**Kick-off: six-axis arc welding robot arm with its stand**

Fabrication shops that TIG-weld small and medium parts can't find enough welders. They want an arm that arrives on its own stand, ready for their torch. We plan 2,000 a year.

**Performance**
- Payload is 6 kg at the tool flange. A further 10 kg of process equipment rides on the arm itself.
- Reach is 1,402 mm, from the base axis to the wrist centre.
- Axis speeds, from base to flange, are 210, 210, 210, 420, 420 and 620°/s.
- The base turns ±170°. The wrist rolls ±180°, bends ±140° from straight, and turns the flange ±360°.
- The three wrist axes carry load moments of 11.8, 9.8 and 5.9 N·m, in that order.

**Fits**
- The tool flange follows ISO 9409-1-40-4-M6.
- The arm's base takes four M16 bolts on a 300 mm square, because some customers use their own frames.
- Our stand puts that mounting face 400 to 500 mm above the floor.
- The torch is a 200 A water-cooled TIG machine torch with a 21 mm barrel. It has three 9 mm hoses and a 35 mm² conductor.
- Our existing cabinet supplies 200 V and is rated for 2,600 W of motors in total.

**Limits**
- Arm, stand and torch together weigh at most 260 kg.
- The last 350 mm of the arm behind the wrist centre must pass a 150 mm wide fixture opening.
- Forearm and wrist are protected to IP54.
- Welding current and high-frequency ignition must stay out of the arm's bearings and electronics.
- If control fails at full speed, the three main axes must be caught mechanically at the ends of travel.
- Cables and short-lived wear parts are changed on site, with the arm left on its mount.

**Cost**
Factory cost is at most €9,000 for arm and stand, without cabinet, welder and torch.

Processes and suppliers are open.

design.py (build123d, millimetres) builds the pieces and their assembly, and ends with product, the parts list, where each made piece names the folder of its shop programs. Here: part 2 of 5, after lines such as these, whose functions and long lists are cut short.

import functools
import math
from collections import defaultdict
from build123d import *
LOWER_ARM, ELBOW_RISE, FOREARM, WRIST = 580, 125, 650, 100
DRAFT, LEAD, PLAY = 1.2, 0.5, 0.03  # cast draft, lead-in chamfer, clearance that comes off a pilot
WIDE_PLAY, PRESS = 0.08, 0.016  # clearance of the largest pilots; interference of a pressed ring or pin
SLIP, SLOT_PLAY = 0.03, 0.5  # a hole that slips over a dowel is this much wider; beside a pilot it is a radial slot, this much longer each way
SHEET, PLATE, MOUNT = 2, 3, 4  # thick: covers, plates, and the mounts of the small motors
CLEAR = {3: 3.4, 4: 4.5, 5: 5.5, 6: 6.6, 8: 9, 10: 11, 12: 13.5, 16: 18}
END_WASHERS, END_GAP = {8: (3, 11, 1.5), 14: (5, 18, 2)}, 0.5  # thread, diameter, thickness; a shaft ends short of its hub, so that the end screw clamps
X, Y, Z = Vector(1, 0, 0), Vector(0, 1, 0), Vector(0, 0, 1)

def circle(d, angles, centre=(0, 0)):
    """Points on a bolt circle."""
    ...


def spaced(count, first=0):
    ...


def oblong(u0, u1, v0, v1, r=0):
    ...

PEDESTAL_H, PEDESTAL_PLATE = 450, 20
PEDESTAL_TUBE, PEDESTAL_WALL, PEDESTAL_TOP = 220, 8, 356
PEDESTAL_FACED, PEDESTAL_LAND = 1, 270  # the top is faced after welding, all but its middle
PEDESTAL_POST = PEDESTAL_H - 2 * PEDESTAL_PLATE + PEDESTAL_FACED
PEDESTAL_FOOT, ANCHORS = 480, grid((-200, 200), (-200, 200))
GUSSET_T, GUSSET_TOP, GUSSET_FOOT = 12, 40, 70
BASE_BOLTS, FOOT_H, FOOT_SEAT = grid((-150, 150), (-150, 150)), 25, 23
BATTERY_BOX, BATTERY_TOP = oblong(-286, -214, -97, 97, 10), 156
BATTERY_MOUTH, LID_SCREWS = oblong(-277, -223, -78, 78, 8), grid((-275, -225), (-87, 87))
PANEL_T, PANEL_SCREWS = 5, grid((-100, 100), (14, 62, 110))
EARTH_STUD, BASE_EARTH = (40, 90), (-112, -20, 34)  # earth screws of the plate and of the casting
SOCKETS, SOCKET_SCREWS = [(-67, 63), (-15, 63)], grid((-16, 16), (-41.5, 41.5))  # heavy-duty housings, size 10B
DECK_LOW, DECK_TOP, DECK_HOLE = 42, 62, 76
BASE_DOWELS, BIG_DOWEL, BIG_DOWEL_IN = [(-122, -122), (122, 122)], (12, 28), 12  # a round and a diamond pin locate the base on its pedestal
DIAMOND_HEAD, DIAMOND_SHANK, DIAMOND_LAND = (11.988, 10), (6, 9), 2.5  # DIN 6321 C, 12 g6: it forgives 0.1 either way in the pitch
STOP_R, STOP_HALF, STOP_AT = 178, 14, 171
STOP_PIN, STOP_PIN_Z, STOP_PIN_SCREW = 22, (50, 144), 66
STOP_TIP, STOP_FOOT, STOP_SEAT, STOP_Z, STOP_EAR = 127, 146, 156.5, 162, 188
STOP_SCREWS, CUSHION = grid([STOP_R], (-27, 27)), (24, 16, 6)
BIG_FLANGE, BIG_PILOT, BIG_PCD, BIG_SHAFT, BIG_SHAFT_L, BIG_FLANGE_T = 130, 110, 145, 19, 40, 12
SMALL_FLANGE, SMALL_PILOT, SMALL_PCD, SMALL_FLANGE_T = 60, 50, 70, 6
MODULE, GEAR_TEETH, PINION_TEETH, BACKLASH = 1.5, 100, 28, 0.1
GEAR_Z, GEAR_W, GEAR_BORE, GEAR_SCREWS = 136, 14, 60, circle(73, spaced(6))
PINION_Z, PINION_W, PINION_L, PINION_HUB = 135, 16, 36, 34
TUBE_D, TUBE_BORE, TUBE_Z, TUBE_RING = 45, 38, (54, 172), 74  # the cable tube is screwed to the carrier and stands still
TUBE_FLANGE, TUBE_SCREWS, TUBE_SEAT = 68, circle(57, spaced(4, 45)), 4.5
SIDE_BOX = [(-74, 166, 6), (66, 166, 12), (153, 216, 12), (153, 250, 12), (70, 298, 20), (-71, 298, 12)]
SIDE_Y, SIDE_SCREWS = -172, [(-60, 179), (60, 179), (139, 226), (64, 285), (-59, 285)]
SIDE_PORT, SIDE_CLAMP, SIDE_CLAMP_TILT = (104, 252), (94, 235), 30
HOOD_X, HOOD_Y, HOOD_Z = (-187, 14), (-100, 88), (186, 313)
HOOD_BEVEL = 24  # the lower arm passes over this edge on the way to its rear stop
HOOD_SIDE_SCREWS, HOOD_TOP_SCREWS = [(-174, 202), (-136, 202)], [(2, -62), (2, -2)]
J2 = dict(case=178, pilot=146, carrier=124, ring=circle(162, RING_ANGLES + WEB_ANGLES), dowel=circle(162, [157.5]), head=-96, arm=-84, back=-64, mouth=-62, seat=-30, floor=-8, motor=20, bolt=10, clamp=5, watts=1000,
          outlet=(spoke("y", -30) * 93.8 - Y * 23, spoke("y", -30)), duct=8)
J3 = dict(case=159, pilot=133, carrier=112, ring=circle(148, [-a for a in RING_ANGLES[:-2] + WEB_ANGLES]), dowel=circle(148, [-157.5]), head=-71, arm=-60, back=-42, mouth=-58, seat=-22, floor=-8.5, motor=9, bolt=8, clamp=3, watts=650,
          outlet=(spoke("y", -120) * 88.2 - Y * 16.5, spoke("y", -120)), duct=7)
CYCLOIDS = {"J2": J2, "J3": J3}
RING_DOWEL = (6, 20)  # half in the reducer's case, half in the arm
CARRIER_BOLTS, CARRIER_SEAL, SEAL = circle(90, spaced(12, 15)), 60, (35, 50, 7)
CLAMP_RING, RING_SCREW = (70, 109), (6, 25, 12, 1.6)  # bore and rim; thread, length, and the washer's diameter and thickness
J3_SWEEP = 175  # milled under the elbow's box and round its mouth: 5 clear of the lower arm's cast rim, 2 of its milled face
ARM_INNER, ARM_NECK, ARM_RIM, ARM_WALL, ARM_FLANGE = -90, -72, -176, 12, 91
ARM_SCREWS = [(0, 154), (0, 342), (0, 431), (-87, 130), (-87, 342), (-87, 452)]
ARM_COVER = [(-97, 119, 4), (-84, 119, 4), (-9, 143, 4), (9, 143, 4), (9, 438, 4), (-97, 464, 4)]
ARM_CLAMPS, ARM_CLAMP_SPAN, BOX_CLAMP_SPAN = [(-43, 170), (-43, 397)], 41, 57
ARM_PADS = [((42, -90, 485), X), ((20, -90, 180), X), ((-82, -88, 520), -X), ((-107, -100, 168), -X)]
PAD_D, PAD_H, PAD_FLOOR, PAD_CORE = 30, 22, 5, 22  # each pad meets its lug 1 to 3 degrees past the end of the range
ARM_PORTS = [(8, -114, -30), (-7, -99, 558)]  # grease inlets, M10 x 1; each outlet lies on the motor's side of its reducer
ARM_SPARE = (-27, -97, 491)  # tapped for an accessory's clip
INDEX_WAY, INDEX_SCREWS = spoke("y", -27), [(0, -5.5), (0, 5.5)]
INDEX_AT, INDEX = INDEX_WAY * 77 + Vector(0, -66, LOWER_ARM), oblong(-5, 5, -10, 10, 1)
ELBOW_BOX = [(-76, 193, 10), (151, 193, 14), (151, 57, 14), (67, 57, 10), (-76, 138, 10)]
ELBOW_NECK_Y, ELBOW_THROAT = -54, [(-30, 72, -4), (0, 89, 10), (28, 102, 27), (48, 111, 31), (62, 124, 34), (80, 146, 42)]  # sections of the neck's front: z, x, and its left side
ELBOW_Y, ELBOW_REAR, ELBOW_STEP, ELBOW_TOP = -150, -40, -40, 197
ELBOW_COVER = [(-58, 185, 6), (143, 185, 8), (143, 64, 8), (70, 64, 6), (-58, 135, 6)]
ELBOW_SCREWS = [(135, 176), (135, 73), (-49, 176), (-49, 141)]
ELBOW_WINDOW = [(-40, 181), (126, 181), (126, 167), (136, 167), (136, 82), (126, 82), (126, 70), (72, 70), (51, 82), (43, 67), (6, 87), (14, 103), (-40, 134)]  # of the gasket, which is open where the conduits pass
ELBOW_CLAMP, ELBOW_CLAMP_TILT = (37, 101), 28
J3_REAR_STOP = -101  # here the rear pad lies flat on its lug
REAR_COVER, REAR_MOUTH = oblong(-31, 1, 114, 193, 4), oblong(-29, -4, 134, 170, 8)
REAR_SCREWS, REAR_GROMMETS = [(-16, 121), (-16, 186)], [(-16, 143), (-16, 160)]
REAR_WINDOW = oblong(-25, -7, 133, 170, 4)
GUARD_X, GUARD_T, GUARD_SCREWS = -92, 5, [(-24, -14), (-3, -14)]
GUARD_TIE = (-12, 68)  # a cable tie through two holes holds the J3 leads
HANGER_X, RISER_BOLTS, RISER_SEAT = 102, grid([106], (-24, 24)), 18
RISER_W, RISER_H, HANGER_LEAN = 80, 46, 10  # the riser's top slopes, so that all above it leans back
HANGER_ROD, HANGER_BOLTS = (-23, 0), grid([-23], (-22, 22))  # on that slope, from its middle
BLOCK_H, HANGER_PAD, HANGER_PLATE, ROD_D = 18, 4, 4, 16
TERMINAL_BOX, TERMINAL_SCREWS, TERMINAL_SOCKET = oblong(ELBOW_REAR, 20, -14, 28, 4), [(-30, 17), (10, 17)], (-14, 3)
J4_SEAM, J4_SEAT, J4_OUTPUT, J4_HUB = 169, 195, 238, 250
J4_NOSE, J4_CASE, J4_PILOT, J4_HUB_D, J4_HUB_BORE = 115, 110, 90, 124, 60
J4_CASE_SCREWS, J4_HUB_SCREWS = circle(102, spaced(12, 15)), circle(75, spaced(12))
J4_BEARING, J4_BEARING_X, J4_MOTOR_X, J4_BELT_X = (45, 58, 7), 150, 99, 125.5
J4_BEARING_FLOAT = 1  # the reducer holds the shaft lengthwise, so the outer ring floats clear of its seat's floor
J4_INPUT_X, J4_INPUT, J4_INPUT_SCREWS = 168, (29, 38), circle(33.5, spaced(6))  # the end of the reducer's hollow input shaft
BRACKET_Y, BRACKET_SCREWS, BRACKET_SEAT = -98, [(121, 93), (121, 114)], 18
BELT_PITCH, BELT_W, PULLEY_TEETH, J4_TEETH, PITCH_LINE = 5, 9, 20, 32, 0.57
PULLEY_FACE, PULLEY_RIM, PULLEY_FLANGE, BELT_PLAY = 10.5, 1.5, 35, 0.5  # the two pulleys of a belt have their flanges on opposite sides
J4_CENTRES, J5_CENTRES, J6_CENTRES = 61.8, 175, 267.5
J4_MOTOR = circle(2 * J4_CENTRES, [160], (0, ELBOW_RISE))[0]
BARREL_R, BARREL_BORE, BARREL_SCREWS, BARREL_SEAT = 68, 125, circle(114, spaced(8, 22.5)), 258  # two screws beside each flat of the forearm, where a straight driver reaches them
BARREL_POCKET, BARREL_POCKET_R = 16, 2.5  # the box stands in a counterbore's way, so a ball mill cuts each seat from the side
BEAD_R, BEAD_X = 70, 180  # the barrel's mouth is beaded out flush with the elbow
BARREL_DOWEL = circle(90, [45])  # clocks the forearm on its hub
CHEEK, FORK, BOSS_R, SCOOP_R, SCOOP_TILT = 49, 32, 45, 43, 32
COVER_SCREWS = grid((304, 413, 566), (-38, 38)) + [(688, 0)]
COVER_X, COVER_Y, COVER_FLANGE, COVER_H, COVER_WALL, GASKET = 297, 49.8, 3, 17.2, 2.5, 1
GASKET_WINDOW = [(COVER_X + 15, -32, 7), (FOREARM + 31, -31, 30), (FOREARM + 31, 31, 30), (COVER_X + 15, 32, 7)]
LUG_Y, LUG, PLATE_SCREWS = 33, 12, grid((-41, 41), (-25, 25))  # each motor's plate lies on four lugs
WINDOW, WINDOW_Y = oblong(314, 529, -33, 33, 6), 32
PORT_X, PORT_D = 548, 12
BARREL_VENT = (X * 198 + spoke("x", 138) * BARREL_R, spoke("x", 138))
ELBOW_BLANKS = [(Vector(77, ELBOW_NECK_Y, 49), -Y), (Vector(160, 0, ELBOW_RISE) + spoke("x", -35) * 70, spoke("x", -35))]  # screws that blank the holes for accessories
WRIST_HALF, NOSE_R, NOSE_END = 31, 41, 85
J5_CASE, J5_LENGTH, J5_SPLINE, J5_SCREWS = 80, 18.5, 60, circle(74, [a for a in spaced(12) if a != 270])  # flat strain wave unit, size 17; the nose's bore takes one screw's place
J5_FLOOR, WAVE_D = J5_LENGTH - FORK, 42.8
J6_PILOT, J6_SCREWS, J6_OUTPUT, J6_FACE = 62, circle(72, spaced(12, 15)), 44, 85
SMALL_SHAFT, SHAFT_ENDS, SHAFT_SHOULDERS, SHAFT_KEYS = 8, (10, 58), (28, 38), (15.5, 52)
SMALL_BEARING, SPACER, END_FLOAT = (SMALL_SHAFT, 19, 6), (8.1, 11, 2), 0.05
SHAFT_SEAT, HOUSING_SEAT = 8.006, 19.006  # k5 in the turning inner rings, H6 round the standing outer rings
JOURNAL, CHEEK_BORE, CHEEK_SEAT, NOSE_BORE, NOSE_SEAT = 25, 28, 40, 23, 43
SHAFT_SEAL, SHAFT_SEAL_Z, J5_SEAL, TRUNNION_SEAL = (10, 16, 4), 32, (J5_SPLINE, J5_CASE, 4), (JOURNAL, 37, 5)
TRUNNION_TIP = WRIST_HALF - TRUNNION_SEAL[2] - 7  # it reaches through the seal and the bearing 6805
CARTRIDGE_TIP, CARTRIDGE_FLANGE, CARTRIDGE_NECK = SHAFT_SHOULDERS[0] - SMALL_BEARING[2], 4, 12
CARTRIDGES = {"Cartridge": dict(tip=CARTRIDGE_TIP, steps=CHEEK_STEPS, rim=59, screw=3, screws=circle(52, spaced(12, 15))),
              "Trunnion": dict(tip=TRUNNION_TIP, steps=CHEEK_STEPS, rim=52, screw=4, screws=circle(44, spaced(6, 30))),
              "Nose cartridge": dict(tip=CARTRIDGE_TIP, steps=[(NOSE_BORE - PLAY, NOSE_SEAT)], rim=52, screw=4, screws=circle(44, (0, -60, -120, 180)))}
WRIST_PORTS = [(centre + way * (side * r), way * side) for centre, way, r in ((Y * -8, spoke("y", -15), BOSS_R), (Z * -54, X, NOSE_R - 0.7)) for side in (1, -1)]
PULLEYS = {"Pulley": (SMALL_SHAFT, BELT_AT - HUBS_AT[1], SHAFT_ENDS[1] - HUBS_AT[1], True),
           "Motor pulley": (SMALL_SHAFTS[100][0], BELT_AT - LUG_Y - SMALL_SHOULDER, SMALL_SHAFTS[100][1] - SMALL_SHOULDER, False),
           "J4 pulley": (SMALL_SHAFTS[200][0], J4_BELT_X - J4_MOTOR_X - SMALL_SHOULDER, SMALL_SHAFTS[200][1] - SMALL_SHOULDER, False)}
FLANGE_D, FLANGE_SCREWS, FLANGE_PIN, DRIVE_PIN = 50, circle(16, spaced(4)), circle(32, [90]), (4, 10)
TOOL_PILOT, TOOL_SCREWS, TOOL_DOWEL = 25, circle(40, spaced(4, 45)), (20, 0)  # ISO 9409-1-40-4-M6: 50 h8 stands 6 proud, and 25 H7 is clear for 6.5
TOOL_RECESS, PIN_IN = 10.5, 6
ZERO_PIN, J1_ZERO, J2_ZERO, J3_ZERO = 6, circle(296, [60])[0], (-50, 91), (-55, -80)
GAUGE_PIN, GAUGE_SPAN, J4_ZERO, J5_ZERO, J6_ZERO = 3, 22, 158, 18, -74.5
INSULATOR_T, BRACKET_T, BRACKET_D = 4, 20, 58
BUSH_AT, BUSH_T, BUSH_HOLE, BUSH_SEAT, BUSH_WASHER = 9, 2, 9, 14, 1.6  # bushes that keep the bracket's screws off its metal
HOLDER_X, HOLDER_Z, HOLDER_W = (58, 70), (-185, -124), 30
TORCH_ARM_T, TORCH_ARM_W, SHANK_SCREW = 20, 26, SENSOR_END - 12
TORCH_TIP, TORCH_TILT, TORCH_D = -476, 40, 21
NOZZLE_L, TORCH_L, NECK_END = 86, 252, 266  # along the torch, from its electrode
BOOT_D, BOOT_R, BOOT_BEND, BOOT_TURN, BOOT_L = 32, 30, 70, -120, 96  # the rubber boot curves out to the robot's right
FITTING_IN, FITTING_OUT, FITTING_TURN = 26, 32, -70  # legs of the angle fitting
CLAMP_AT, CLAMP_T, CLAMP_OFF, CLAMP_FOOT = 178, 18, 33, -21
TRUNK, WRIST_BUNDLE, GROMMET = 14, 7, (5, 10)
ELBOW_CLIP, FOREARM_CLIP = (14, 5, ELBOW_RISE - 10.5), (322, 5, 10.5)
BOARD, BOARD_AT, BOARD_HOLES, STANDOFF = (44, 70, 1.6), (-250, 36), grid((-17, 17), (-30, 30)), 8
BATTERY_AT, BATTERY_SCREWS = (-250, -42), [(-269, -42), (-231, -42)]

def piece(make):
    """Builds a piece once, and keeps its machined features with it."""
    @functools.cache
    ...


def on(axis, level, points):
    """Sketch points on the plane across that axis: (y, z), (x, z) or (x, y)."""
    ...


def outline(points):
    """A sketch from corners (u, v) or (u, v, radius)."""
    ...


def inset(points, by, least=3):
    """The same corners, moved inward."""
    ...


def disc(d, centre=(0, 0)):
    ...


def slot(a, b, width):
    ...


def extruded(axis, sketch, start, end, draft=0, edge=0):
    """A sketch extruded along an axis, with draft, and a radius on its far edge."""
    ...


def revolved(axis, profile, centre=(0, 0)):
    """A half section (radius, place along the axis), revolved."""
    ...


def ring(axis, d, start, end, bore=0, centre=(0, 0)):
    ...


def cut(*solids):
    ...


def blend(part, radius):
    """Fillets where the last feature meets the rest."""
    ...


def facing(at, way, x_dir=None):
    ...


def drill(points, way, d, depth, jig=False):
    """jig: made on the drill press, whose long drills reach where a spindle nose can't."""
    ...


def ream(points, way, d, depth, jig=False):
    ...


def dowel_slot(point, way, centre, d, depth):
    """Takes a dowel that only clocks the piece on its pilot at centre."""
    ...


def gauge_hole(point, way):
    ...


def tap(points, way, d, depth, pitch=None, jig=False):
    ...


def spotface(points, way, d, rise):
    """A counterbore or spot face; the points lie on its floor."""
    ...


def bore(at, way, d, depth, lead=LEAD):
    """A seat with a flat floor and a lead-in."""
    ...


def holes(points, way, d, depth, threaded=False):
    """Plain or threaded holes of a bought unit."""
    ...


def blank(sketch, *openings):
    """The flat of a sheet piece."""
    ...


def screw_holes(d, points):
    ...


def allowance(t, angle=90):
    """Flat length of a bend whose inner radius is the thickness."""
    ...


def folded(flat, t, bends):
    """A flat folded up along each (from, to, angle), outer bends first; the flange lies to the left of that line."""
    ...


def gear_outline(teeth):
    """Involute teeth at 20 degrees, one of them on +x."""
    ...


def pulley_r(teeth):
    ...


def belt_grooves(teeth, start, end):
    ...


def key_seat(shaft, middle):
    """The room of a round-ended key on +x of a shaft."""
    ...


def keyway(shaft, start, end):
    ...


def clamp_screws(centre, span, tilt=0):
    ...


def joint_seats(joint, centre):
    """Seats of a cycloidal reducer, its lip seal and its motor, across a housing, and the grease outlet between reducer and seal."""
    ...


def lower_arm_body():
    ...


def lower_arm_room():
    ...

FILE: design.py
@piece
def make_lower_arm():
    with BuildPart() as part:
        add(lower_arm_body())
        cut(lower_arm_room())
        for joint, z, port in zip((J2, J3), (0, LOWER_ARM), ARM_PORTS):
            bolts = [(u, v + z) for u, v in joint["ring"]]
            bore((0, joint["arm"], z), Y, joint["pilot"], 9, 1)
            spotface(on("y", joint["head"], bolts), -Y, RING_SCREW[2] + 0.5, 40)
            drill(on("y", joint["arm"], bolts), Y, CLEAR[6], joint["arm"] - joint["head"] + 1)
            dowel_slot(on("y", joint["arm"], joint["dowel"])[0] + Z * z, Y, (0, joint["arm"], z), RING_DOWEL[0], RING_DOWEL[1] / 2 + 0.5)
            tap([port], -Y, 10, joint["arm"] - port[1] - 14, 1, jig=True)
        for at, way in ARM_PADS:
            tap([at], way, 8, 13, jig=True)
        ream([(J2_ZERO[0], ARM_INNER, J2_ZERO[1]), (J3_ZERO[0], ARM_NECK, LOWER_ARM + J3_ZERO[1])], Y, ZERO_PIN, 27)
        tap(on("y", ARM_RIM, ARM_SCREWS), -Y, 5, 12)
        tap([ARM_SPARE], -Y, 5, 10, jig=True)
        tap([(facing(INDEX_AT, INDEX_WAY) * Pos(*p)).position for p in INDEX_SCREWS], INDEX_WAY, 3, 7, jig=True)
    return part.part


@functools.cache
def elbow_body():
    axis = (0, ELBOW_RISE)
    neck = [(-66, 30, 12), (56, -20, 12), (56, 116, 12), (-50, 140, 12)]
    with BuildPart() as part:
        add(extruded("y", ELBOW_BOX, -4, ELBOW_Y, DRAFT, 4))
        add(revolved("x", [(0, -20), (38, -20, 12), (66, 8, 30), (66, 120, 60), (70, 154, 20), (70, J4_SEAM), (J4_NOSE / 2, J4_SEAM), (J4_NOSE / 2, J4_SEAT), (0, J4_SEAT)], axis))
        fillet(part.edges(Select.NEW).sort_by(Axis.X)[-1], 8)
        add(extruded("y", oblong(144, J4_SEAM - 2, ELBOW_RISE - 10, ELBOW_RISE + 10, 3), -62, -80, 3))  # pad of the J4 gauge
        add([extruded("y", neck, -24, side, DRAFT, 8) for side in (ELBOW_NECK_Y + 1, 7)])
        loft([Pos(0, 0, z) * outline(oblong(24, x, ELBOW_NECK_Y, y, 11)) for z, x, y in ELBOW_THROAT])  # it flows round the motor and into the J4 housing
        add(extruded("x", [(-30, 80), (7, 80), (7, 178, 5), (28, 178, 4), (28, ELBOW_TOP), (-30, ELBOW_TOP)], ELBOW_REAR, 30))  # rear web, with the shelf of the terminal box
        cut(extruded("z", oblong(-120, ELBOW_REAR, ELBOW_STEP, 80, 7), 0, 250))
        add(revolved("y", [(0, J3["mouth"]), (87, J3["mouth"]), (88.5, 0), (87.5, J3["motor"]), (0, J3["motor"])])
            - [extruded("z", [(68, J3["motor"]), (92, -9), (92, J3["motor"])], -70, 70).rotate(Axis.Y, turn) for turn in (0, 90)])  # it falls away to the sides of the motor's flange
        cut(ring("y", 178, J3["motor"], 80))  # room for the J3 motor
        add(extruded("z", oblong(76, 118, -118, -10, 9), 64, 53, 25, 3))  # meets the front pad
        add(extruded("z", oblong(24, 146, -48, 44, 6), 160, ELBOW_TOP))  # feeder pad
        add(extruded("x", oblong(-34, 6, -29, 1, 4), -78, GUARD_X))
        add(extruded("x", oblong(-30, 1, -16, 16, 7), 83, 96, 14, 2).rotate(Axis.Y, 42))
        add(extruded("y", slot(J3_ZERO, [0.85 * v for v in J3_ZERO], 18), J3["mouth"] + 1, -38, 5, 3))  # lug of the zeroing hole
        (x, y, z), _ = ARM_PADS[2]
        add(extruded("x", oblong(y - 21, y + 21, z - LOWER_ARM - 21, z - LOWER_ARM + 21, 8), x - PAD_H - 18, x - PAD_H, 10, 2).rotate(Axis.Y, -J3_REAR_STOP))  # meets the rear pad
    return part.part


@functools.cache
def elbow_room():
    """The box and its openings"""
    with BuildPart() as part:
        add(extruded("y", inset(ELBOW_BOX, 10, 7), ELBOW_Y + 8, -62, 0, 4) - ring("y", J3_SWEEP + 15, ELBOW_Y, 0))
        add(extruded("y", oblong(-64, 141, 104, 183, 7), -70, -6, 0, 4) - [extruded("y", [(-80, 157), (30, 90), (-80, 90)], -80, 0), extruded("z", oblong(-120, ELBOW_REAR + 10, ELBOW_STEP - 10, 80, 16), 0, 250)])
        add(extruded("x", REAR_MOUTH, ELBOW_REAR - 20, 0))
        add(revolved("x", [(0, -12), (34, -12, 6), (58, 12, 22), (58, 141, 5), (23, 141), (23, J4_SEAT + 20), (0, J4_SEAT + 20)], (0, ELBOW_RISE)) - ring("y", 192, -70, 70))
        add(extruded("y", [(-46, 181, 6), (136, 181, 6), (136, 70, 6), (72, 70, 6), (-46, 137, 6)], ELBOW_Y - 20, ELBOW_Y + 12))
        cut(*[extruded("y", disc(17, p), ELBOW_Y - 20, ELBOW_Y + 20, 0, 4) for p in ELBOW_SCREWS])
        add(Pos(ELBOW_CLAMP[0], 0, ELBOW_CLAMP[1]) * Rot(0, ELBOW_CLAMP_TILT, 0) * extruded("z", oblong(-21, 21, ELBOW_Y - 45, ELBOW_Y + 50, 20), -26, 0))
        cut(extruded("y", oblong(109, 150, 60, 125, 6), BRACKET_Y + 2, BRACKET_Y + 12), extruded("y", slot(*BRACKET_SCREWS, BRACKET_SEAT), BRACKET_Y, BRACKET_Y + 4))  # shelf of the J4 motor bracket, with its milled seat
        cut(extruded("y", disc(16, ELBOW_CLIP[::2]), 62, ELBOW_CLIP[1], 2))  # boss of the harness clip
    return part.part


@piece
def make_elbow():
    with BuildPart() as part:
        add(elbow_body())
        cut(elbow_room())
        cut(ring("y", J3_SWEEP, ELBOW_Y, J3["mouth"]))
        bore((0, J3["mouth"], 0), -Y, J3["case"] + 3, J3["back"] - J3["mouth"] + 3, 0)
        bore((0, J3["back"] + 3, 0), -Y, J3["pilot"] + 4, J3["seat"] - 15 - J3["back"], 0)
        joint_seats(J3, (0, 0))
        bore((J4_SEAT, 0, ELBOW_RISE), X, J4_PILOT, 8)
        bore((J4_SEAT - 8, 0, ELBOW_RISE), X, 62, J4_SEAT - 8 - J4_BEARING_X - J4_BEARING[2] - 1, 0)
        bore((J4_BEARING_X + J4_BEARING[2] + 1, 0, ELBOW_RISE), X, J4_BEARING[1], J4_BEARING[2] + 1 + J4_BEARING_FLOAT)
        bore((J4_BEARING_X - J4_BEARING_FLOAT, 0, ELBOW_RISE), X, 54, 13 - J4_BEARING_FLOAT, 0)
        tap(on("x", J4_SEAT, [(y, z + ELBOW_RISE) for y, z in J4_CASE_SCREWS]), X, 4, 12)
        tap(on("x", ELBOW_REAR, REAR_SCREWS), -X, 5, 12, jig=True)
        tap(on("x", GUARD_X, GUARD_SCREWS), -X, 5, 12)
        tap(on("y", ELBOW_Y, ELBOW_SCREWS), -Y, 5, 12)
        tap(on("y", BRACKET_Y, BRACKET_SCREWS), -Y, 5, 14, jig=True)
        tap(on("z", ELBOW_TOP, RISER_BOLTS), Z, 8, 22)
        tap(on("z", ELBOW_TOP, TERMINAL_SCREWS), Z, 4, 9)
        for point, way in [(ELBOW_CLIP, -Y), *ELBOW_BLANKS]:
            tap([point], way, 4, 10, jig=True)
        ream(on("y", J3["mouth"] + 1, [J3_ZERO]), -Y, ZERO_PIN, 12)
        gauge_hole((J4_ZERO, -80, ELBOW_RISE), -Y)
    return part.part


def scoop(r):
    """What the wrist's nose sweeps between the cheeks."""
    slope = math.tan(math.radians(SCOOP_TILT))
    upper = extruded("x", [(-r, 400), (-r, -r, r), (r, -r, r), (r, 400)], -320, 200).rotate(Axis.Y, SCOOP_TILT) & extruded("y", oblong(-300, 100, 0, 300 * slope), -80, 80)
    return [Pos(FOREARM, 0, 0) * half for half in (upper.solid(), upper.solid().mirror(Plane.XY))]


def forearm_side(start, grow=0):
    """The forearm seen from the side."""
    r = BOSS_R + grow
    return [(start, -r - 2, 7), (FOREARM + r, -r, r - 0.2), (FOREARM + r, r, r - 0.2), (start, r + 2, 7)]


@functools.cache
def forearm_body():
    with BuildPart() as part:
        add([extruded("y", forearm_side(262, 1), 0, side * CHEEK, DRAFT) for side in (-1, 1)])
        bosses = [part.part & revolved("y", [(0, side * FORK), (BOSS_R + 1.5, side * FORK), (BOSS_R + 4, side * 60), (0, side * 60)], (FOREARM, 0)) for side in (-1, 1)]
        cut(*scoop(SCOOP_R))
        fillet([e for e in part.edges(Select.NEW) if abs(e.center().Z) > SCOOP_R], 3)
        add(bosses)
        add(revolved("x", [(0, 270), (46, 270), (46, 281, 9), (72, 299), (72, 720), (0, 720)]), mode=Mode.INTERSECT)
        add(revolved("x", [(0, J4_SEAM + 1.5), (BEAD_R, J4_SEAM + 1.5), (BEAD_R, BEAD_X, 3), (BARREL_R, BEAD_X + 3, 3), (BARREL_R, 256, 9), (47, 269, 9), (47, 286), (0, 286)]))
        for turn in (0, -90):  # pads of the J4 gauge
            add(extruded("z", oblong(173, 187, -10, 10, 3), -64, -72, 8).rotate(Axis.X, turn))
    return part.part


@functools.cache
def forearm_room():
    """Motor room, with a window and four lugs on each side"""
    with BuildPart() as part:
        add([extruded("y", oblong(296, 580, -40, 40, 8), 0, side * WINDOW_Y, 0, 5) for side in (-1, 1)])
        add(extruded("y", WINDOW, -70, 70))
        cut(*[half & extruded("y", oblong(400, 700, -100, 100), -38, 38) for half in scoop(SCOOP_R + 6)])
        for side, centres in ((-1, J5_CENTRES), (1, J6_CENTRES)):
            cut(*[extruded("y", slot((x, z), (x, 2 * z), LUG), side * LUG_Y, side * (LUG_Y - LUG), 0, 2) for x, z in plate_screws(centres)])
        add(revolved("x", [(0, 150), (BARREL_BORE / 2 - 5, 150), (BARREL_BORE / 2 - 5, J4_HUB - 3), (36, J4_HUB - 3), (36, 284, 10), (26, 302), (0, 302)]))
        cut(extruded("z", oblong(FOREARM_CLIP[0] - 8, FOREARM_CLIP[0] + 8, FOREARM_CLIP[1], FOREARM_CLIP[1] + 9, 2), -45, 45))  # bar of the harness clip
    return part.part


def forearm_port():
    """Place and direction of the plugged outlet in the lower scoop."""
    way = Vector(math.sin(math.radians(SCOOP_TILT)), 0, -math.cos(math.radians(SCOOP_TILT)))
    return Vector(PORT_X, 0, (-SCOOP_R - (PORT_X - FOREARM) * way.X) / way.Z) - way, way


def plate_screws(centres):
    return [(FOREARM - centres + u, v) for u, v in PLATE_SCREWS]


def barrel_seats(side):
    """The seats of the two barrel screws beside the flat that looks that way."""
    return sorted(on("x", BARREL_SEAT, BARREL_SCREWS), key=side.dot)[-2:]


@piece
def make_forearm():
    port, port_way = forearm_port()
    with BuildPart() as part:
        add(forearm_body())
        cut(forearm_room())
        bore((J4_SEAM + 1.5, 0, 0), -X, BARREL_BORE, J4_HUB - 6 - J4_SEAM - 1.5, 1)
        bore((J4_HUB - 6, 0, 0), -X, J4_HUB_D, 6, 0)
        pocket = extruded("z", slot((0, 0), (BARREL_POCKET, 0), BARREL_POCKET), BARREL_POCKET, 0, 0, BARREL_POCKET_R)
        cut(*[facing(seat, X, side) * pocket for side in (-Y, Y, Z, -Z) for seat in barrel_seats(side)])
        drill(on("x", J4_HUB, BARREL_SCREWS), -X, CLEAR[5], BARREL_SEAT - J4_HUB + 1, jig=True)
        ream(on("x", J4_HUB, BARREL_DOWEL), -X, RING_DOWEL[0] + SLIP, RING_DOWEL[1] / 2 + 0.5)
        right, left = CARTRIDGES["Cartridge"], CARTRIDGES["Trunnion"]
        for side, centres, housing in ((-1, J5_CENTRES, right), (1, J6_CENTRES, left)):
            bore((FOREARM, side * CHEEK, 0), Y * side, housing["rim"] + 2, CHEEK - CHEEK_SEAT)
            bore((FOREARM, side * CHEEK_SEAT, 0), Y * side, CHEEK_BORE, CHEEK_SEAT - FORK + 1)
            tap(on("y", side * CHEEK, COVER_SCREWS), Y * side, 4, 10)
            tap(on("y", side * LUG_Y, plate_screws(centres)), Y * side, 4, LUG + 2)
        drill([(FOREARM + u, -CHEEK_SEAT, v) for u, v in right["screws"]], -Y, CLEAR[right["screw"]], 10)
        tap([(FOREARM + u, CHEEK_SEAT, v) for u, v in left["screws"]], Y, left["screw"], 10)
        tap([FOREARM_CLIP], -Y, 4, 11, jig=True)
        tap(BARREL_VENT[:1], BARREL_VENT[1], 4, 7, jig=True)
        for way in (-Y, -Z):
            gauge_hole(X * (J4_ZERO + GAUGE_SPAN) + way * 72, way)
        gauge_hole((FOREARM, J5_ZERO + GAUGE_SPAN, BOSS_R + 0.5), Z)
        spotface([port], port_way, PORT_D + 4, 3)
        drill([port], port_way, PORT_D, 9)
    return part.part


@functools.cache
def wrist_body():
    with BuildPart() as part:
        add(ring("y", 2 * BOSS_R, -WRIST_HALF, WRIST_HALF))
        add(revolved("z", [(0, -10), (NOSE_R - 1.5, -10), (NOSE_R - 0.5, -72), (0, -72)]) & extruded("z", [(-50, -26.5), (0, -28), (50, -26.5), (50, 26.5), (0, 28), (-50, 26.5)], -80, 0))
        blend(part, 2.5)
        add(revolved("z", [(0, -20), (30.5, -20), (30.5, -49, 6), (NOSE_R, -62, 22), (NOSE_R, -NOSE_END), (0, -NOSE_END)]))
    return part.part


@piece
def make_wrist():
    with BuildPart() as part:
        add(wrist_body())
        bore((0, -WRIST_HALF, 0), -Y, J5_CASE, WRIST_HALF + J5_FLOOR)
        tap(on("y", J5_FLOOR, J5_SCREWS), -Y, 3, 7.5, jig=True)
        bore((0, WRIST_HALF, 0), Y, TRUNNION_SEAL[1] - PRESS, WRIST_HALF - TRUNNION_TIP)  # bearing 6805 and its seal
        bore((0, TRUNNION_TIP, 0), Y, 34, TRUNNION_TIP + 1 - J5_FLOOR, 0)
        bore((0, 0, -NOSE_END), -Z, J6_PILOT, 22)
        nose = CARTRIDGES["Nose cartridge"]
        bore((0, 0, 22 - NOSE_END), -Z, nose["rim"] + 1, NOSE_END - 22 - NOSE_SEAT, 0)
        bore((0, 0, -NOSE_SEAT), -Z, NOSE_BORE, 32)
        tap([(u, -v, -NOSE_SEAT) for u, v in nose["screws"]], -Z, nose["screw"], 8, jig=True)
        tap(on("z", -NOSE_END, J6_SCREWS), -Z, 4, 10)
        for (point, way), depth in zip(WRIST_PORTS, (30, 30, 16, 16)):
            drill([point], way, 4.5, depth, jig=True)
            tap([point], way, 6, 8, jig=True)
        gauge_hole((0, J5_ZERO, BOSS_R), Z)
        gauge_hole((0, -NOSE_R, J6_ZERO), -Y)
    return part.part


# ---------------------------------------------------------------- covers, plates and brackets
def plate(flat, t):
    with BuildPart() as part:
        extrude(flat, t, dir=Z)
    return part.part


def bent(flat, t, bends):
    with BuildPart() as part:
        add(folded(flat, t, bends))
    return part.part


def cover_crown(inside=0):
    """The raised middle of a forearm cover, or the room in it."""
    sketch = inset([(COVER_X + 12, -33, 8), (FOREARM + 33, -32.5, 32), (FOREARM + 33, 32.5, 32), (COVER_X + 12, 33, 8)], inside)
    crown = extruded("z", sketch, 0 if inside else 1.5, COVER_H - inside, 16)
    crown = crown.cut(extruded("y", [(COVER_X + 3 * inside, -1), (COVER_X + 3 * inside + 46, 22), (COVER_X - 20, 22)], -50, 50)).solid()
    return crown.fillet(6 - inside, [e for e in crown.edges() if e.bounding_box().min.Z > COVER_H - inside - 0.01])


def cover_rim():
    return forearm_side(COVER_X, -0.5)


@piece
def make_forearm_cover():
    with BuildPart() as part:
        add(extruded("z", cover_rim(), 0, COVER_FLANGE, 3, 1))
        add(cover_crown())
        blend(part, 1.2)
        cut(cover_crown(COVER_WALL))
        cut(*[revolved("z", [(0, 0), (2.4, 0), (2.25, COVER_FLANGE), (0, COVER_FLANGE)], p) for p in COVER_SCREWS])
    return part.part


@piece
def make_gasket():
    return plate(blank(cover_rim(), outline(GASKET_WINDOW), *screw_holes(4, COVER_SCREWS)), GASKET)


@piece
def make_harness_cover():
    return plate(blank(ARM_COVER, *screw_holes(5, ARM_SCREWS + [p for c in ARM_CLAMPS for p in clamp_screws(c, ARM_CLAMP_SPAN)])), SHEET)


@piece
def make_elbow_cover():
    return plate(blank(ELBOW_COVER, *screw_holes(5, ELBOW_SCREWS + clamp_screws(ELBOW_CLAMP, BOX_CLAMP_SPAN, ELBOW_CLAMP_TILT))), SHEET)


@piece
def make_side_cover():
    return plate(blank(inset(SIDE_BOX, 3, 6), *screw_holes(5, SIDE_SCREWS + clamp_screws(SIDE_CLAMP, BOX_CLAMP_SPAN, SIDE_CLAMP_TILT))), SHEET)


@piece
def make_rear_cover():
    return plate(blank(REAR_COVER, *[disc(GROMMET[1], p) for p in REAR_GROMMETS], *screw_holes(5, REAR_SCREWS)), PLATE)


REAR_FACE = ELBOW_REAR - GASKET - PLATE  # outside of the rear cover


@piece
def make_elbow_gasket():
    return plate(blank(ELBOW_COVER, outline(ELBOW_WINDOW), *screw_holes(5, ELBOW_SCREWS)), GASKET)


@piece
def make_rear_gasket():
    return plate(blank(REAR_COVER, outline(REAR_WINDOW), *screw_holes(5, REAR_SCREWS)), GASKET)


@piece
def make_plug_guard():
    return plate(blank([(-34, -28, 3), (34, -28, 3), (34, 2, 3), (8, 2, 3), (50, 66, 6), (46, 76, 6), (-34, 82, 4)], *screw_holes(5, GUARD_SCREWS + clamp_screws(GUARD_TIE, 12))), GUARD_T)


@piece
def make_index_plate():
    return plate(blank(INDEX, *screw_holes(3, INDEX_SCREWS)), SHEET)


@piece
def make_clamp_ring(name):
    j = CYCLOIDS[name]
    return plate(blank(disc(CLAMP_RING[1]), disc(CLAMP_RING[0]), *screw_holes(j["bolt"], CARRIER_BOLTS)), j["clamp"])


def socket_screws():
    return [(y + u, z + v) for y, z in SOCKETS for u, v in SOCKET_SCREWS]


def panel_blank():
    return blank(oblong(-108, 108, 5, 119, 6), *screw_holes(5, PANEL_SCREWS), *[outline(oblong(y - 17.5, y + 17.5, z - 33, z + 33, 2)) for y, z in SOCKETS])


@piece
def make_connector_plate():
    with BuildPart() as part:
        extrude(panel_blank(), PANEL_T, dir=Z)
        holes(on("z", PANEL_T, socket_screws()), Z, 4, PANEL_T, threaded=True)
        holes([(*EARTH_STUD, PANEL_T)], Z, 5, PANEL_T, threaded=True)
    return part.part


@piece
def make_battery_lid():
    standoffs = [disc(4.2, (BOARD_AT[0] + u, BOARD_AT[1] + v)) for u, v in BOARD_HOLES]
    return plate(blank(inset(BATTERY_BOX, 2), *screw_holes(5, LID_SCREWS), *screw_holes(3, BATTERY_SCREWS), *standoffs), SHEET)


@piece
def make_battery_board():
    w, h, t = BOARD
    return plate(blank(oblong(-w / 2, w / 2, -h / 2, h / 2), *[disc(3.2, p) for p in BOARD_HOLES]), t)


def small_motor_screws(centre=(0, 0)):
    return circle(SMALL_PCD, spaced(4, 45), centre)


def motor_plate_blank():
    slots = [slot((u - 2, v), (u + 2, v), CLEAR[4]) for u, v in PLATE_SCREWS]  # the belt is tensioned in these
    return blank(oblong(-49, 49, -31, 31, 4), disc(SMALL_PILOT + 0.3), *slots)


@piece
def make_motor_plate():
    with BuildPart() as part:
        extrude(motor_plate_blank(), MOUNT, dir=Z)
        holes(on("z", MOUNT, small_motor_screws()), Z, 4, MOUNT, threaded=True)
    return part.part


def setback(t, angle=90):
    """From a bend line to where the outer faces of its two legs would meet."""
    return 2 * t * math.tan(math.radians(angle / 2)) - allowance(t, angle) / 2


def fold_at(edge, t, angle=90):
    """Where the bend line lies for a flange whose outer face starts at that edge of the flat face."""
    return edge - math.copysign(setback(t, angle), edge)


def on_flange(fold, height, t, angle=90):
    """Where a place at that height on a flange lies in the flat."""
    return fold + math.copysign(height - setback(t, angle), fold)


# The hood's flat is its top seen from inside: u is the turntable's x, and v its -y.
HOOD_REAR, HOOD_LEFT, HOOD_SLOPE = fold_at(HOOD_X[0], SHEET), fold_at(-HOOD_Y[1], SHEET), fold_at(-HOOD_Y[0] - HOOD_BEVEL, SHEET, 45)
HOOD_RIGHT = fold_at(on_flange(HOOD_SLOPE, HOOD_BEVEL * math.sqrt(2), SHEET, 45), SHEET, 45)
HOOD_CORNER, HOOD_END = HOOD_X[0] + 5, -31
HOOD_BENDS = [*[((HOOD_CORNER, v), (HOOD_END, v), 45) for v in (HOOD_RIGHT, HOOD_SLOPE)],
              ((HOOD_END, HOOD_LEFT), (HOOD_CORNER, HOOD_LEFT), 90), ((HOOD_REAR, 5 - HOOD_Y[1]), (HOOD_REAR, HOOD_SLOPE - 3), 90)]


def hood_blank():
    rear = lambda z: on_flange(HOOD_REAR, HOOD_Z[1] - z, SHEET)
    left = lambda z: on_flange(HOOD_LEFT, HOOD_Z[1] - z, SHEET)
    right = lambda z: on_flange(HOOD_RIGHT, HOOD_Z[1] - HOOD_BEVEL - z, SHEET, 45)
    (hem, top), c, v0, v1, v2 = HOOD_Z, HOOD_CORNER, 5 - HOOD_Y[1], HOOD_SLOPE - 3, -5 - HOOD_Y[0]
    rim = [(c, v1), (rear(top - 6), v1), (rear(top - HOOD_BEVEL - 1), v2, 3), (rear(hem), v2, 3), (rear(hem), v0, 3), (c, v0), (c, left(hem), 3), (HOOD_END, left(hem), 3),
           (HOOD_END, -14, 2), (HOOD_X[1], -14, 4), (HOOD_X[1], v1, 4), (HOOD_END, v1, 1), (HOOD_END, right(hem), 3), (c, right(hem), 3)]
    return blank(rim, *screw_holes(5, [(x, -y) for x, y in HOOD_TOP_SCREWS]), *[disc(6, (x, side(z))) for x, z in HOOD_SIDE_SCREWS for side in (left, right)])


@piece
def make_motor_hood():
    return bent(hood_blank(), SHEET, HOOD_BENDS)


# The J4 motor bracket's flat lies across the elbow: u is y, and v is z. Its slots move the belt's centres by 1.4 mm each way.
BRACKET_FOLD, BRACKET_EDGES = fold_at(BRACKET_Y - MOUNT, MOUNT), (82, 115, 177)
BRACKET_BENDS = [((BRACKET_FOLD, BRACKET_EDGES[0]), (BRACKET_FOLD, BRACKET_EDGES[2]), 90)]


def bracket_blank():
    foot, (y, z), (low, waist, top) = on_flange(BRACKET_FOLD, 31, MOUNT), J4_MOTOR, BRACKET_EDGES
    slots = [slot((u, v - 4), (u, v + 4), CLEAR[5]) for x, v in BRACKET_SCREWS for u in [on_flange(BRACKET_FOLD, x - J4_MOTOR_X, MOUNT)]]
    return blank([(foot, low, 3), (y - 24, low, 4), (y - 10, waist, 6), (y + 31, waist, 4), (y + 31, top, 4), (foot, top, 3)], disc(SMALL_PILOT + 0.3, (y, z)), *slots)


@piece
def make_motor_bracket():
    with BuildPart() as part:
        add(folded(bracket_blank(), MOUNT, BRACKET_BENDS))
        holes(on("z", 0, small_motor_screws(J4_MOTOR)), -Z, 4, MOUNT, threaded=True)
    return part.part


# ---------------------------------------------------------------- pedestal
def pedestal_top_blank():
    half = PEDESTAL_TOP / 2
    return blank(oblong(-half, half, -half, half, 24), disc(60))

@piece
def make_pedestal_top():
    with BuildPart() as part:
        extrude(pedestal_top_blank(), PEDESTAL_PLATE, dir=Z)
        cut(ring("z", 2 * PEDESTAL_TOP, PEDESTAL_PLATE - PEDESTAL_FACED, PEDESTAL_PLATE, PEDESTAL_LAND))
        tap(on("z", PEDESTAL_PLATE - PEDESTAL_FACED, BASE_BOLTS), Z, 16, PEDESTAL_PLATE + 4, jig=True)
        for (x, y), (d, depth) in zip(BASE_DOWELS, ((BIG_DOWEL[0], BIG_DOWEL_IN), (DIAMOND_SHANK[0], DIAMOND_SHANK[1] + 1))):
            ream([(y, -x, PEDESTAL_PLATE - PEDESTAL_FACED)], Z, d, depth)
    return part.part


@piece
def make_pedestal_foot():
    half = PEDESTAL_FOOT / 2
    return plate(blank(oblong(-half, half, -half, half, 24), *[disc(30, p) for p in ANCHORS]), PEDESTAL_PLATE)


@piece
def make_pedestal_tube():
    return plate(blank(disc(PEDESTAL_TUBE), disc(PEDESTAL_TUBE - 2 * PEDESTAL_WALL)), PEDESTAL_POST)


@piece
def make_gusset():
    h = PEDESTAL_POST
    return plate(outline([(12, 0), (GUSSET_FOOT, 0), (GUSSET_TOP, h), (12, h), (0, h - 12), (0, 12)]), GUSSET_T)


# ---------------------------------------------------------------- turned and toothed pieces
def turned(profile):
    """Revolves a half section (radius, z) in the piece in hand."""
    revolve(Plane.XZ * outline(profile), Axis.Z)


def sleeve(bore_d, d, start, end, lead=LEAD):
    """Half section of a plain ring with its edges broken."""
    i, o = bore_d / 2, d / 2
    return [(i + lead, start), (o - lead, start), (o, start + lead), (o, end - lead), (o - lead, end), (i + lead, end), (i, end - lead), (i, start + lead)]


GEAR_SECTION = sleeve(GEAR_BORE, MODULE * (GEAR_TEETH + 2), 0, GEAR_W)
PINION_R = MODULE * (PINION_TEETH + 2) / 2
PINION_SECTION = [(BIG_SHAFT / 2 + LEAD, 0), (PINION_R, 0), (PINION_R, PINION_W), (PINION_HUB / 2, PINION_W), *sleeve(BIG_SHAFT, PINION_HUB, 0, PINION_L)[3:]]


@piece
def make_centre_gear():
    with BuildPart() as part:
        extrude(gear_outline(GEAR_TEETH), GEAR_W, dir=Z)
        cut(revolved("z", [(0, 0), (0, GEAR_W), *GEAR_SECTION[5:], GEAR_SECTION[0]]))
        drill(on("z", GEAR_W, GEAR_SCREWS), Z, CLEAR[5], GEAR_W + 1)
    return part.part


@piece
def make_pinion():
    with BuildPart() as part:
        extrude(gear_outline(PINION_TEETH), PINION_W, dir=Z)
        turned([(0, PINION_W), *PINION_SECTION[3:6], (0, PINION_L)])
        cut(revolved("z", [(0, 0), (0, PINION_L), *PINION_SECTION[6:], PINION_SECTION[0]]), keyway(BIG_SHAFT, 0, PINION_L))
    return part.part


def seal_groove(r, z):
    """Groove for an O-ring of 2 mm cord, in an outer face that runs toward +z."""
    return [(r, z - 1.35), (r - 1.6, z - 1.35), (r - 1.6, z + 1.35), (r, z + 1.35)]


TUBE_L, TUBE_FOOT, TUBE_R = TUBE_Z[1] - TUBE_Z[0], DECK_TOP - TUBE_Z[0], (TUBE_D - PLAY) / 2
J1_TUBE_SECTION = [(TUBE_BORE / 2 + 3, 0), (TUBE_FLANGE / 2 - LEAD, 0), (TUBE_FLANGE / 2, LEAD), (TUBE_FLANGE / 2, TUBE_FOOT), (TUBE_R, TUBE_FOOT), *seal_groove(TUBE_R, TUBE_RING - TUBE_Z[0]),
                   (TUBE_R, TUBE_L - 3), (TUBE_R - 1, TUBE_L), (TUBE_BORE / 2 + 1, TUBE_L), (TUBE_BORE / 2, TUBE_L - 2), (TUBE_BORE / 2, 5)]
J4_TUBE_SECTION = [(11.5, 0), (17.9, 0), (17.9, 2.9), (13, 2.9), (13, 121), (12.5, 121.5), (11, 121.5), (10, 120.5), (10, 1.5)]


@piece
def make_j1_tube():
    with BuildPart() as part:
        turned(J1_TUBE_SECTION)
        spotface(on("z", TUBE_SEAT, TUBE_SCREWS), -Z, 8, TUBE_SEAT)
        drill(on("z", TUBE_SEAT, TUBE_SCREWS), -Z, CLEAR[4], TUBE_FOOT - TUBE_SEAT + 1)
    return part.part


@piece
def make_j4_tube():
    with BuildPart() as part:
        turned(J4_TUBE_SECTION)
    return part.part


# The thin-walled J4 shaft: belt teeth, flange, neck, bearing seat, and the web that is centred on the reducer's input and screwed to it.
J4_SHAFT_X, J4_TEETH_W = J4_BELT_X - BELT_PLAY, BELT_W + 2 * BELT_PLAY
J4_COLLAR, J4_WEB = J4_BEARING_X - J4_SHAFT_X, (J4_INPUT_X - J4_SHAFT_X - 3, J4_INPUT_X - J4_SHAFT_X)
J4_SHAFT_L, J4_SOCKET_R = J4_WEB[1] + 4, J4_INPUT[1] / 2
J4_SHAFT_SECTION = [(20 + LEAD, 0), (pulley_r(J4_TEETH), 0), (pulley_r(J4_TEETH), J4_TEETH_W), (26.5, J4_TEETH_W), (26.5, J4_TEETH_W + PULLEY_RIM), (22, J4_TEETH_W + PULLEY_RIM),
                    (22, J4_COLLAR - 2), (24, J4_COLLAR - 2), (24, J4_COLLAR), (22.505, J4_COLLAR), (22.505, J4_COLLAR + 8), (22, J4_COLLAR + 9),
                    (22, J4_SHAFT_L - LEAD), (22 - LEAD, J4_SHAFT_L), (J4_SOCKET_R + LEAD, J4_SHAFT_L), (J4_SOCKET_R, J4_SHAFT_L - LEAD), (J4_SOCKET_R, J4_WEB[1]),
                    (14, J4_WEB[1]), (14, J4_WEB[0]), (20, J4_WEB[0]), (20, LEAD)]


@piece
def make_j4_shaft():
    with BuildPart() as part:
        turned(J4_SHAFT_SECTION)
        cut(*belt_grooves(J4_TEETH, 0, J4_TEETH_W))
        drill(on("z", J4_WEB[1], J4_INPUT_SCREWS), Z, CLEAR[3], 4)
    return part.part


HUB_T = J4_HUB - J4_OUTPUT
HUB_SECTION = [(J4_HUB_BORE / 2 + LEAD, 0), *sleeve(26, J4_HUB_D - WIDE_PLAY, 0, HUB_T)[1:7], (13, 6), (18, 6), (18, 3), (J4_HUB_BORE / 2, 3), (J4_HUB_BORE / 2, LEAD)]


@piece
def make_forearm_hub():
    with BuildPart() as part:
        turned(HUB_SECTION)
        spotface(on("z", HUB_T - 5, J4_HUB_SCREWS), Z, 8, 5)
        drill(on("z", HUB_T - 5, J4_HUB_SCREWS), Z, CLEAR[4], HUB_T - 4)
        tap(on("z", HUB_T, BARREL_SCREWS), Z, 5, HUB_T + 2)
        ream(on("z", HUB_T, BARREL_DOWEL), Z, RING_DOWEL[0], HUB_T + 1)
    return part.part


def pulley_face(name):
    """Where a pulley's teeth begin and end."""
    _, belt_at, _, beyond = PULLEYS[name]
    start = belt_at + BELT_W + BELT_PLAY - PULLEY_FACE if beyond else belt_at - BELT_PLAY
    return start, start + PULLEY_FACE


def pulley_section(name):
    (shaft, _, _, beyond), (start, end) = PULLEYS[name], pulley_face(name)
    hub, r, flange = shaft / 2 + 5, pulley_r(PULLEY_TEETH), PULLEY_FLANGE / 2
    rim = [(r, start), (r, end), (flange, end), (flange, end + PULLEY_RIM)] if beyond else [(flange, start - PULLEY_RIM), (flange, start), (r, start), (r, end)]
    return [(shaft / 2 + LEAD, 0), (hub, 0), (hub, rim[0][1]), *rim, (shaft / 2, rim[-1][1]), (shaft / 2, LEAD)]


@piece
def make_pulley(name):
    shaft, _, length, _ = PULLEYS[name]
    with BuildPart() as part:
        turned(pulley_section(name))
        cut(*belt_grooves(PULLEY_TEETH, *pulley_face(name)), keyway(shaft, 0, length + END_GAP))
        spotface([(0, 0, length + END_GAP)], Z, END_WASHERS[shaft][1] + 2, 6)
    return part.part


def cartridge_section(name):
    """Carries two bearings 698 with a shaft seal between them, and centres in a cheek or in the wrist. With a longer tip it is the wrist's trunnion."""
    c, seat, seal = CARTRIDGES[name], HOUSING_SEAT / 2, SHAFT_SEAL[1] / 2
    tip, rim, inner, outer = c["tip"], c["rim"] / 2, SHAFT_SHOULDERS[0], SHAFT_SHOULDERS[1] - END_FLOAT
    section, start = [(9.8, tip)], tip
    for d, end in c["steps"]:
        section, start = section + [(d / 2 - LEAD, start), (d / 2, start + 1), (d / 2, end)], end
    back = start + CARTRIDGE_FLANGE
    return section + [(rim, start), (rim, back - LEAD), (rim - LEAD, back), (9.8, back), (seat, back - 0.3), (seat, outer), (seal + 0.3, outer), (seal, outer - 0.6), (seal, SHAFT_SEAL_Z),
                      (CARTRIDGE_NECK / 2, SHAFT_SEAL_Z), (CARTRIDGE_NECK / 2, inner + 0.5), (seal + 0.3, inner + 0.5), (seal + 0.3, inner), (seat, inner), (seat, tip + 0.3)]


@piece
def make_cartridge(name):
    c = CARTRIDGES[name]
    with BuildPart() as part:
        turned(cartridge_section(name))
        drill(on("z", c["steps"][-1][1] + CARTRIDGE_FLANGE, c["screws"]), Z, CLEAR[c["screw"]], CARTRIDGE_FLANGE + 1)
    return part.part


def shaft_half(end, shoulder, way):
    """From one end of a wrist shaft: hub seat, bearing seat, and the shoulder with the lead-in of the seal track."""
    hub, seat, track, start = SMALL_SHAFT / 2 - 0.005, SHAFT_SEAT / 2, SHAFT_SEAL[0] / 2, shoulder - way * (SMALL_BEARING[2] + 0.5)
    return [(0, end), (hub - LEAD, end), (hub, end + way * LEAD), (hub, start), (seat, start), (seat, shoulder), (track - 0.2, shoulder), (track, shoulder + way * 0.6)]


SHAFT_SECTION = shaft_half(SHAFT_ENDS[0], SHAFT_SHOULDERS[0], 1) + shaft_half(SHAFT_ENDS[1], SHAFT_SHOULDERS[1], -1)[::-1]


@piece
def make_wrist_shaft():
    with BuildPart() as part:
        turned(SHAFT_SECTION)
        cut(*[key_seat(SMALL_SHAFT, z) for z in SHAFT_KEYS])
        for z, way in zip(SHAFT_ENDS, (-Z, Z)):
            tap([Z * z], way, END_WASHERS[SMALL_SHAFT][0], 7)
    return part.part


@piece
def make_spacer():
    return plate(blank(disc(SPACER[1]), disc(SPACER[0])), SPACER[2])


FLANGE_T = WRIST - J6_FACE + 2
FLANGE_SECTION = [(0, TOOL_RECESS), (TOOL_PILOT / 2, TOOL_RECESS), (TOOL_PILOT / 2, LEAD), (TOOL_PILOT / 2 + LEAD, 0), *sleeve(J6_OUTPUT, FLANGE_D, 0, FLANGE_T)[1:7], (J6_OUTPUT / 2, FLANGE_T - 2), (0, FLANGE_T - 2)]


@piece
def make_tool_flange():
    with BuildPart() as part:
        turned(FLANGE_SECTION)
        drill(on("z", TOOL_RECESS, FLANGE_SCREWS), -Z, CLEAR[4], 5)
        dowel_slot(*on("z", FLANGE_T - 2, FLANGE_PIN), Z, (0, 0, FLANGE_T - 2), DRIVE_PIN[0], DRIVE_PIN[1] - PIN_IN + 0.5)
        tap(on("z", 0, TOOL_SCREWS), -Z, 6, 10)
        ream([(*TOOL_DOWEL, 0)], -Z, 6, 6)
        gauge_hole((0, -FLANGE_D / 2, WRIST + J6_ZERO - GAUGE_SPAN), -Y)
    return part.part


CORE_RIM = [(PAD_CORE / 2, 0), *seal_groove(PAD_CORE / 2, PAD_FLOOR / 2), (PAD_CORE / 2, PAD_FLOOR)]  # the groove keys the urethane
CORE_SECTION = [(CLEAR[8] / 2, 0), *CORE_RIM, (CLEAR[8] / 2, PAD_FLOOR)]
PAD_SECTION = [(PAD_D / 2, 0), (PAD_D / 2 - 0.6, PAD_H, 3), (7.6, PAD_H, 1), (7.2, PAD_FLOOR), *CORE_RIM[::-1]]


@piece
def make_pad_core():
    with BuildPart() as part:
        turned(CORE_SECTION)
    return part.part


@piece
def make_stop_pad():
    with BuildPart() as part:
        turned(PAD_SECTION)
    return part.part


def stop_flank(x):
    """Half the width of the stop block's tooth, whose cushion meets the pin squarely at STOP_AT."""
    lean = math.radians(180 - STOP_AT)
    return (x * math.sin(lean) - STOP_PIN / 2 - CUSHION[2]) / math.cos(lean)


STOP_BLOCK = oblong(STOP_R - STOP_HALF, STOP_R + STOP_HALF, -38, 38, 4)
STOP_TOOTH = [(x, math.copysign(stop_flank(x), y), 1) for x, y, _ in STOP_BLOCK]


@piece
def make_stop_block():
    with BuildPart() as part:
        add([extruded("z", STOP_BLOCK, STOP_FOOT, STOP_Z), extruded("z", STOP_TOOTH, STOP_TIP, STOP_FOOT)])
        spotface(on("z", STOP_SEAT, STOP_SCREWS), -Z, 17, STOP_SEAT - STOP_FOOT)
        drill(on("z", STOP_SEAT, STOP_SCREWS), -Z, CLEAR[10], STOP_Z - STOP_SEAT + 1)
        ream([(STOP_R, 0, STOP_Z)], Z, BIG_DOWEL[0], BIG_DOWEL_IN)
    return part.part


STOP_PIN_R, STOP_PIN_L = (STOP_PIN - WIDE_PLAY) / 2, STOP_PIN_Z[1] - STOP_PIN_Z[0]
STOP_PIN_SECTION = [(0, 0), *sleeve(0, 2 * STOP_PIN_R, 0, STOP_PIN_L, 1)[1:5], (0, STOP_PIN_L)]


@piece
def make_stop_pin():
    with BuildPart() as part:
        turned(STOP_PIN_SECTION)
    return part.part


CUSHION_RIM = oblong(-CUSHION[0] / 2, CUSHION[0] / 2, -CUSHION[1] / 2, CUSHION[1] / 2, 3)


@piece
def make_stop_cushion():
    return plate(outline(CUSHION_RIM), CUSHION[2])


# ---------------------------------------------------------------- torch holder and cable hanger
INSULATOR_SECTION = [(0, 0), (BRACKET_D / 2, 0), (BRACKET_D / 2, INSULATOR_T), (TOOL_PILOT / 2 - 0.05, INSULATOR_T), (TOOL_PILOT / 2 - 0.05, INSULATOR_T + 2.5), (TOOL_PILOT / 2 - 0.55, INSULATOR_T + 3), (0, INSULATOR_T + 3)]
BUSH_L = BRACKET_T - BUSH_AT - 0.3
BUSH_SECTION = [(3.1, 0), (BUSH_SEAT / 2 - 0.2, 0), (BUSH_SEAT / 2 - 0.2, BUSH_T), (BUSH_HOLE / 2 - 0.15, BUSH_T), (BUSH_HOLE / 2 - 0.15, BUSH_L), (3.1, BUSH_L)]
BRACKET_SIDE = [(-BRACKET_D / 2, BRACKET_D / 2, BRACKET_D / 2 - 0.1), (16, BRACKET_D / 2, 20), (28, HOLDER_W / 2, 14), (HOLDER_X[1], HOLDER_W / 2, 2)]
TORCH_BRACKET = [(x, -y, r) for x, y, r in BRACKET_SIDE] + BRACKET_SIDE[::-1]
HOLDER = oblong(-HOLDER_W / 2, HOLDER_W / 2, *HOLDER_Z, 2)
SADDLE = oblong(-CLAMP_OFF - 19, CLAMP_FOOT, -TORCH_ARM_W / 2, TORCH_ARM_W / 2, 1)
CLAMP_HALF, CLAMP_LUG, CLAMP_BOLT, CLAMP_SLIT = 15, 25, 17, 3
TORCH_CLAMP = [(CLAMP_FOOT, -CLAMP_HALF, 2), (CLAMP_LUG, -CLAMP_HALF, 3), (CLAMP_LUG, CLAMP_HALF, 3), (CLAMP_FOOT, CLAMP_HALF, 2)]
TORCH = Pos(0, 0, TORCH_TIP) * Rot(0, TORCH_TILT, 0)  # z runs from the electrode up the torch
BOOT = TORCH * Pos(0, 0, NECK_END) * Rot(0, 0, BOOT_TURN)
BOOT_KNEE = Pos(BOOT_R, 0, 0) * Rot(0, BOOT_BEND, 0) * Pos(-BOOT_R, 0, 0)
FITTING = BOOT * BOOT_KNEE * Pos(0, 0, BOOT_L) * Rot(0, 0, FITTING_TURN)  # the hose pack leaves along x
RISER_TOP = Pos(0, 0, RISER_H) * Rot(0, -HANGER_LEAN, 0)
BLOCK, BLOCK_CAP = oblong(-46, 19, -33, 33, 2), oblong(-40, 7, -30, 30, 3)
HANGER_HOLES = [(ROD_D + 1, HANGER_ROD)] + [(CLEAR[8], p) for p in HANGER_BOLTS]
ROD_STUD, ROD_THREAD = 26, 14  # thread below and above the plate
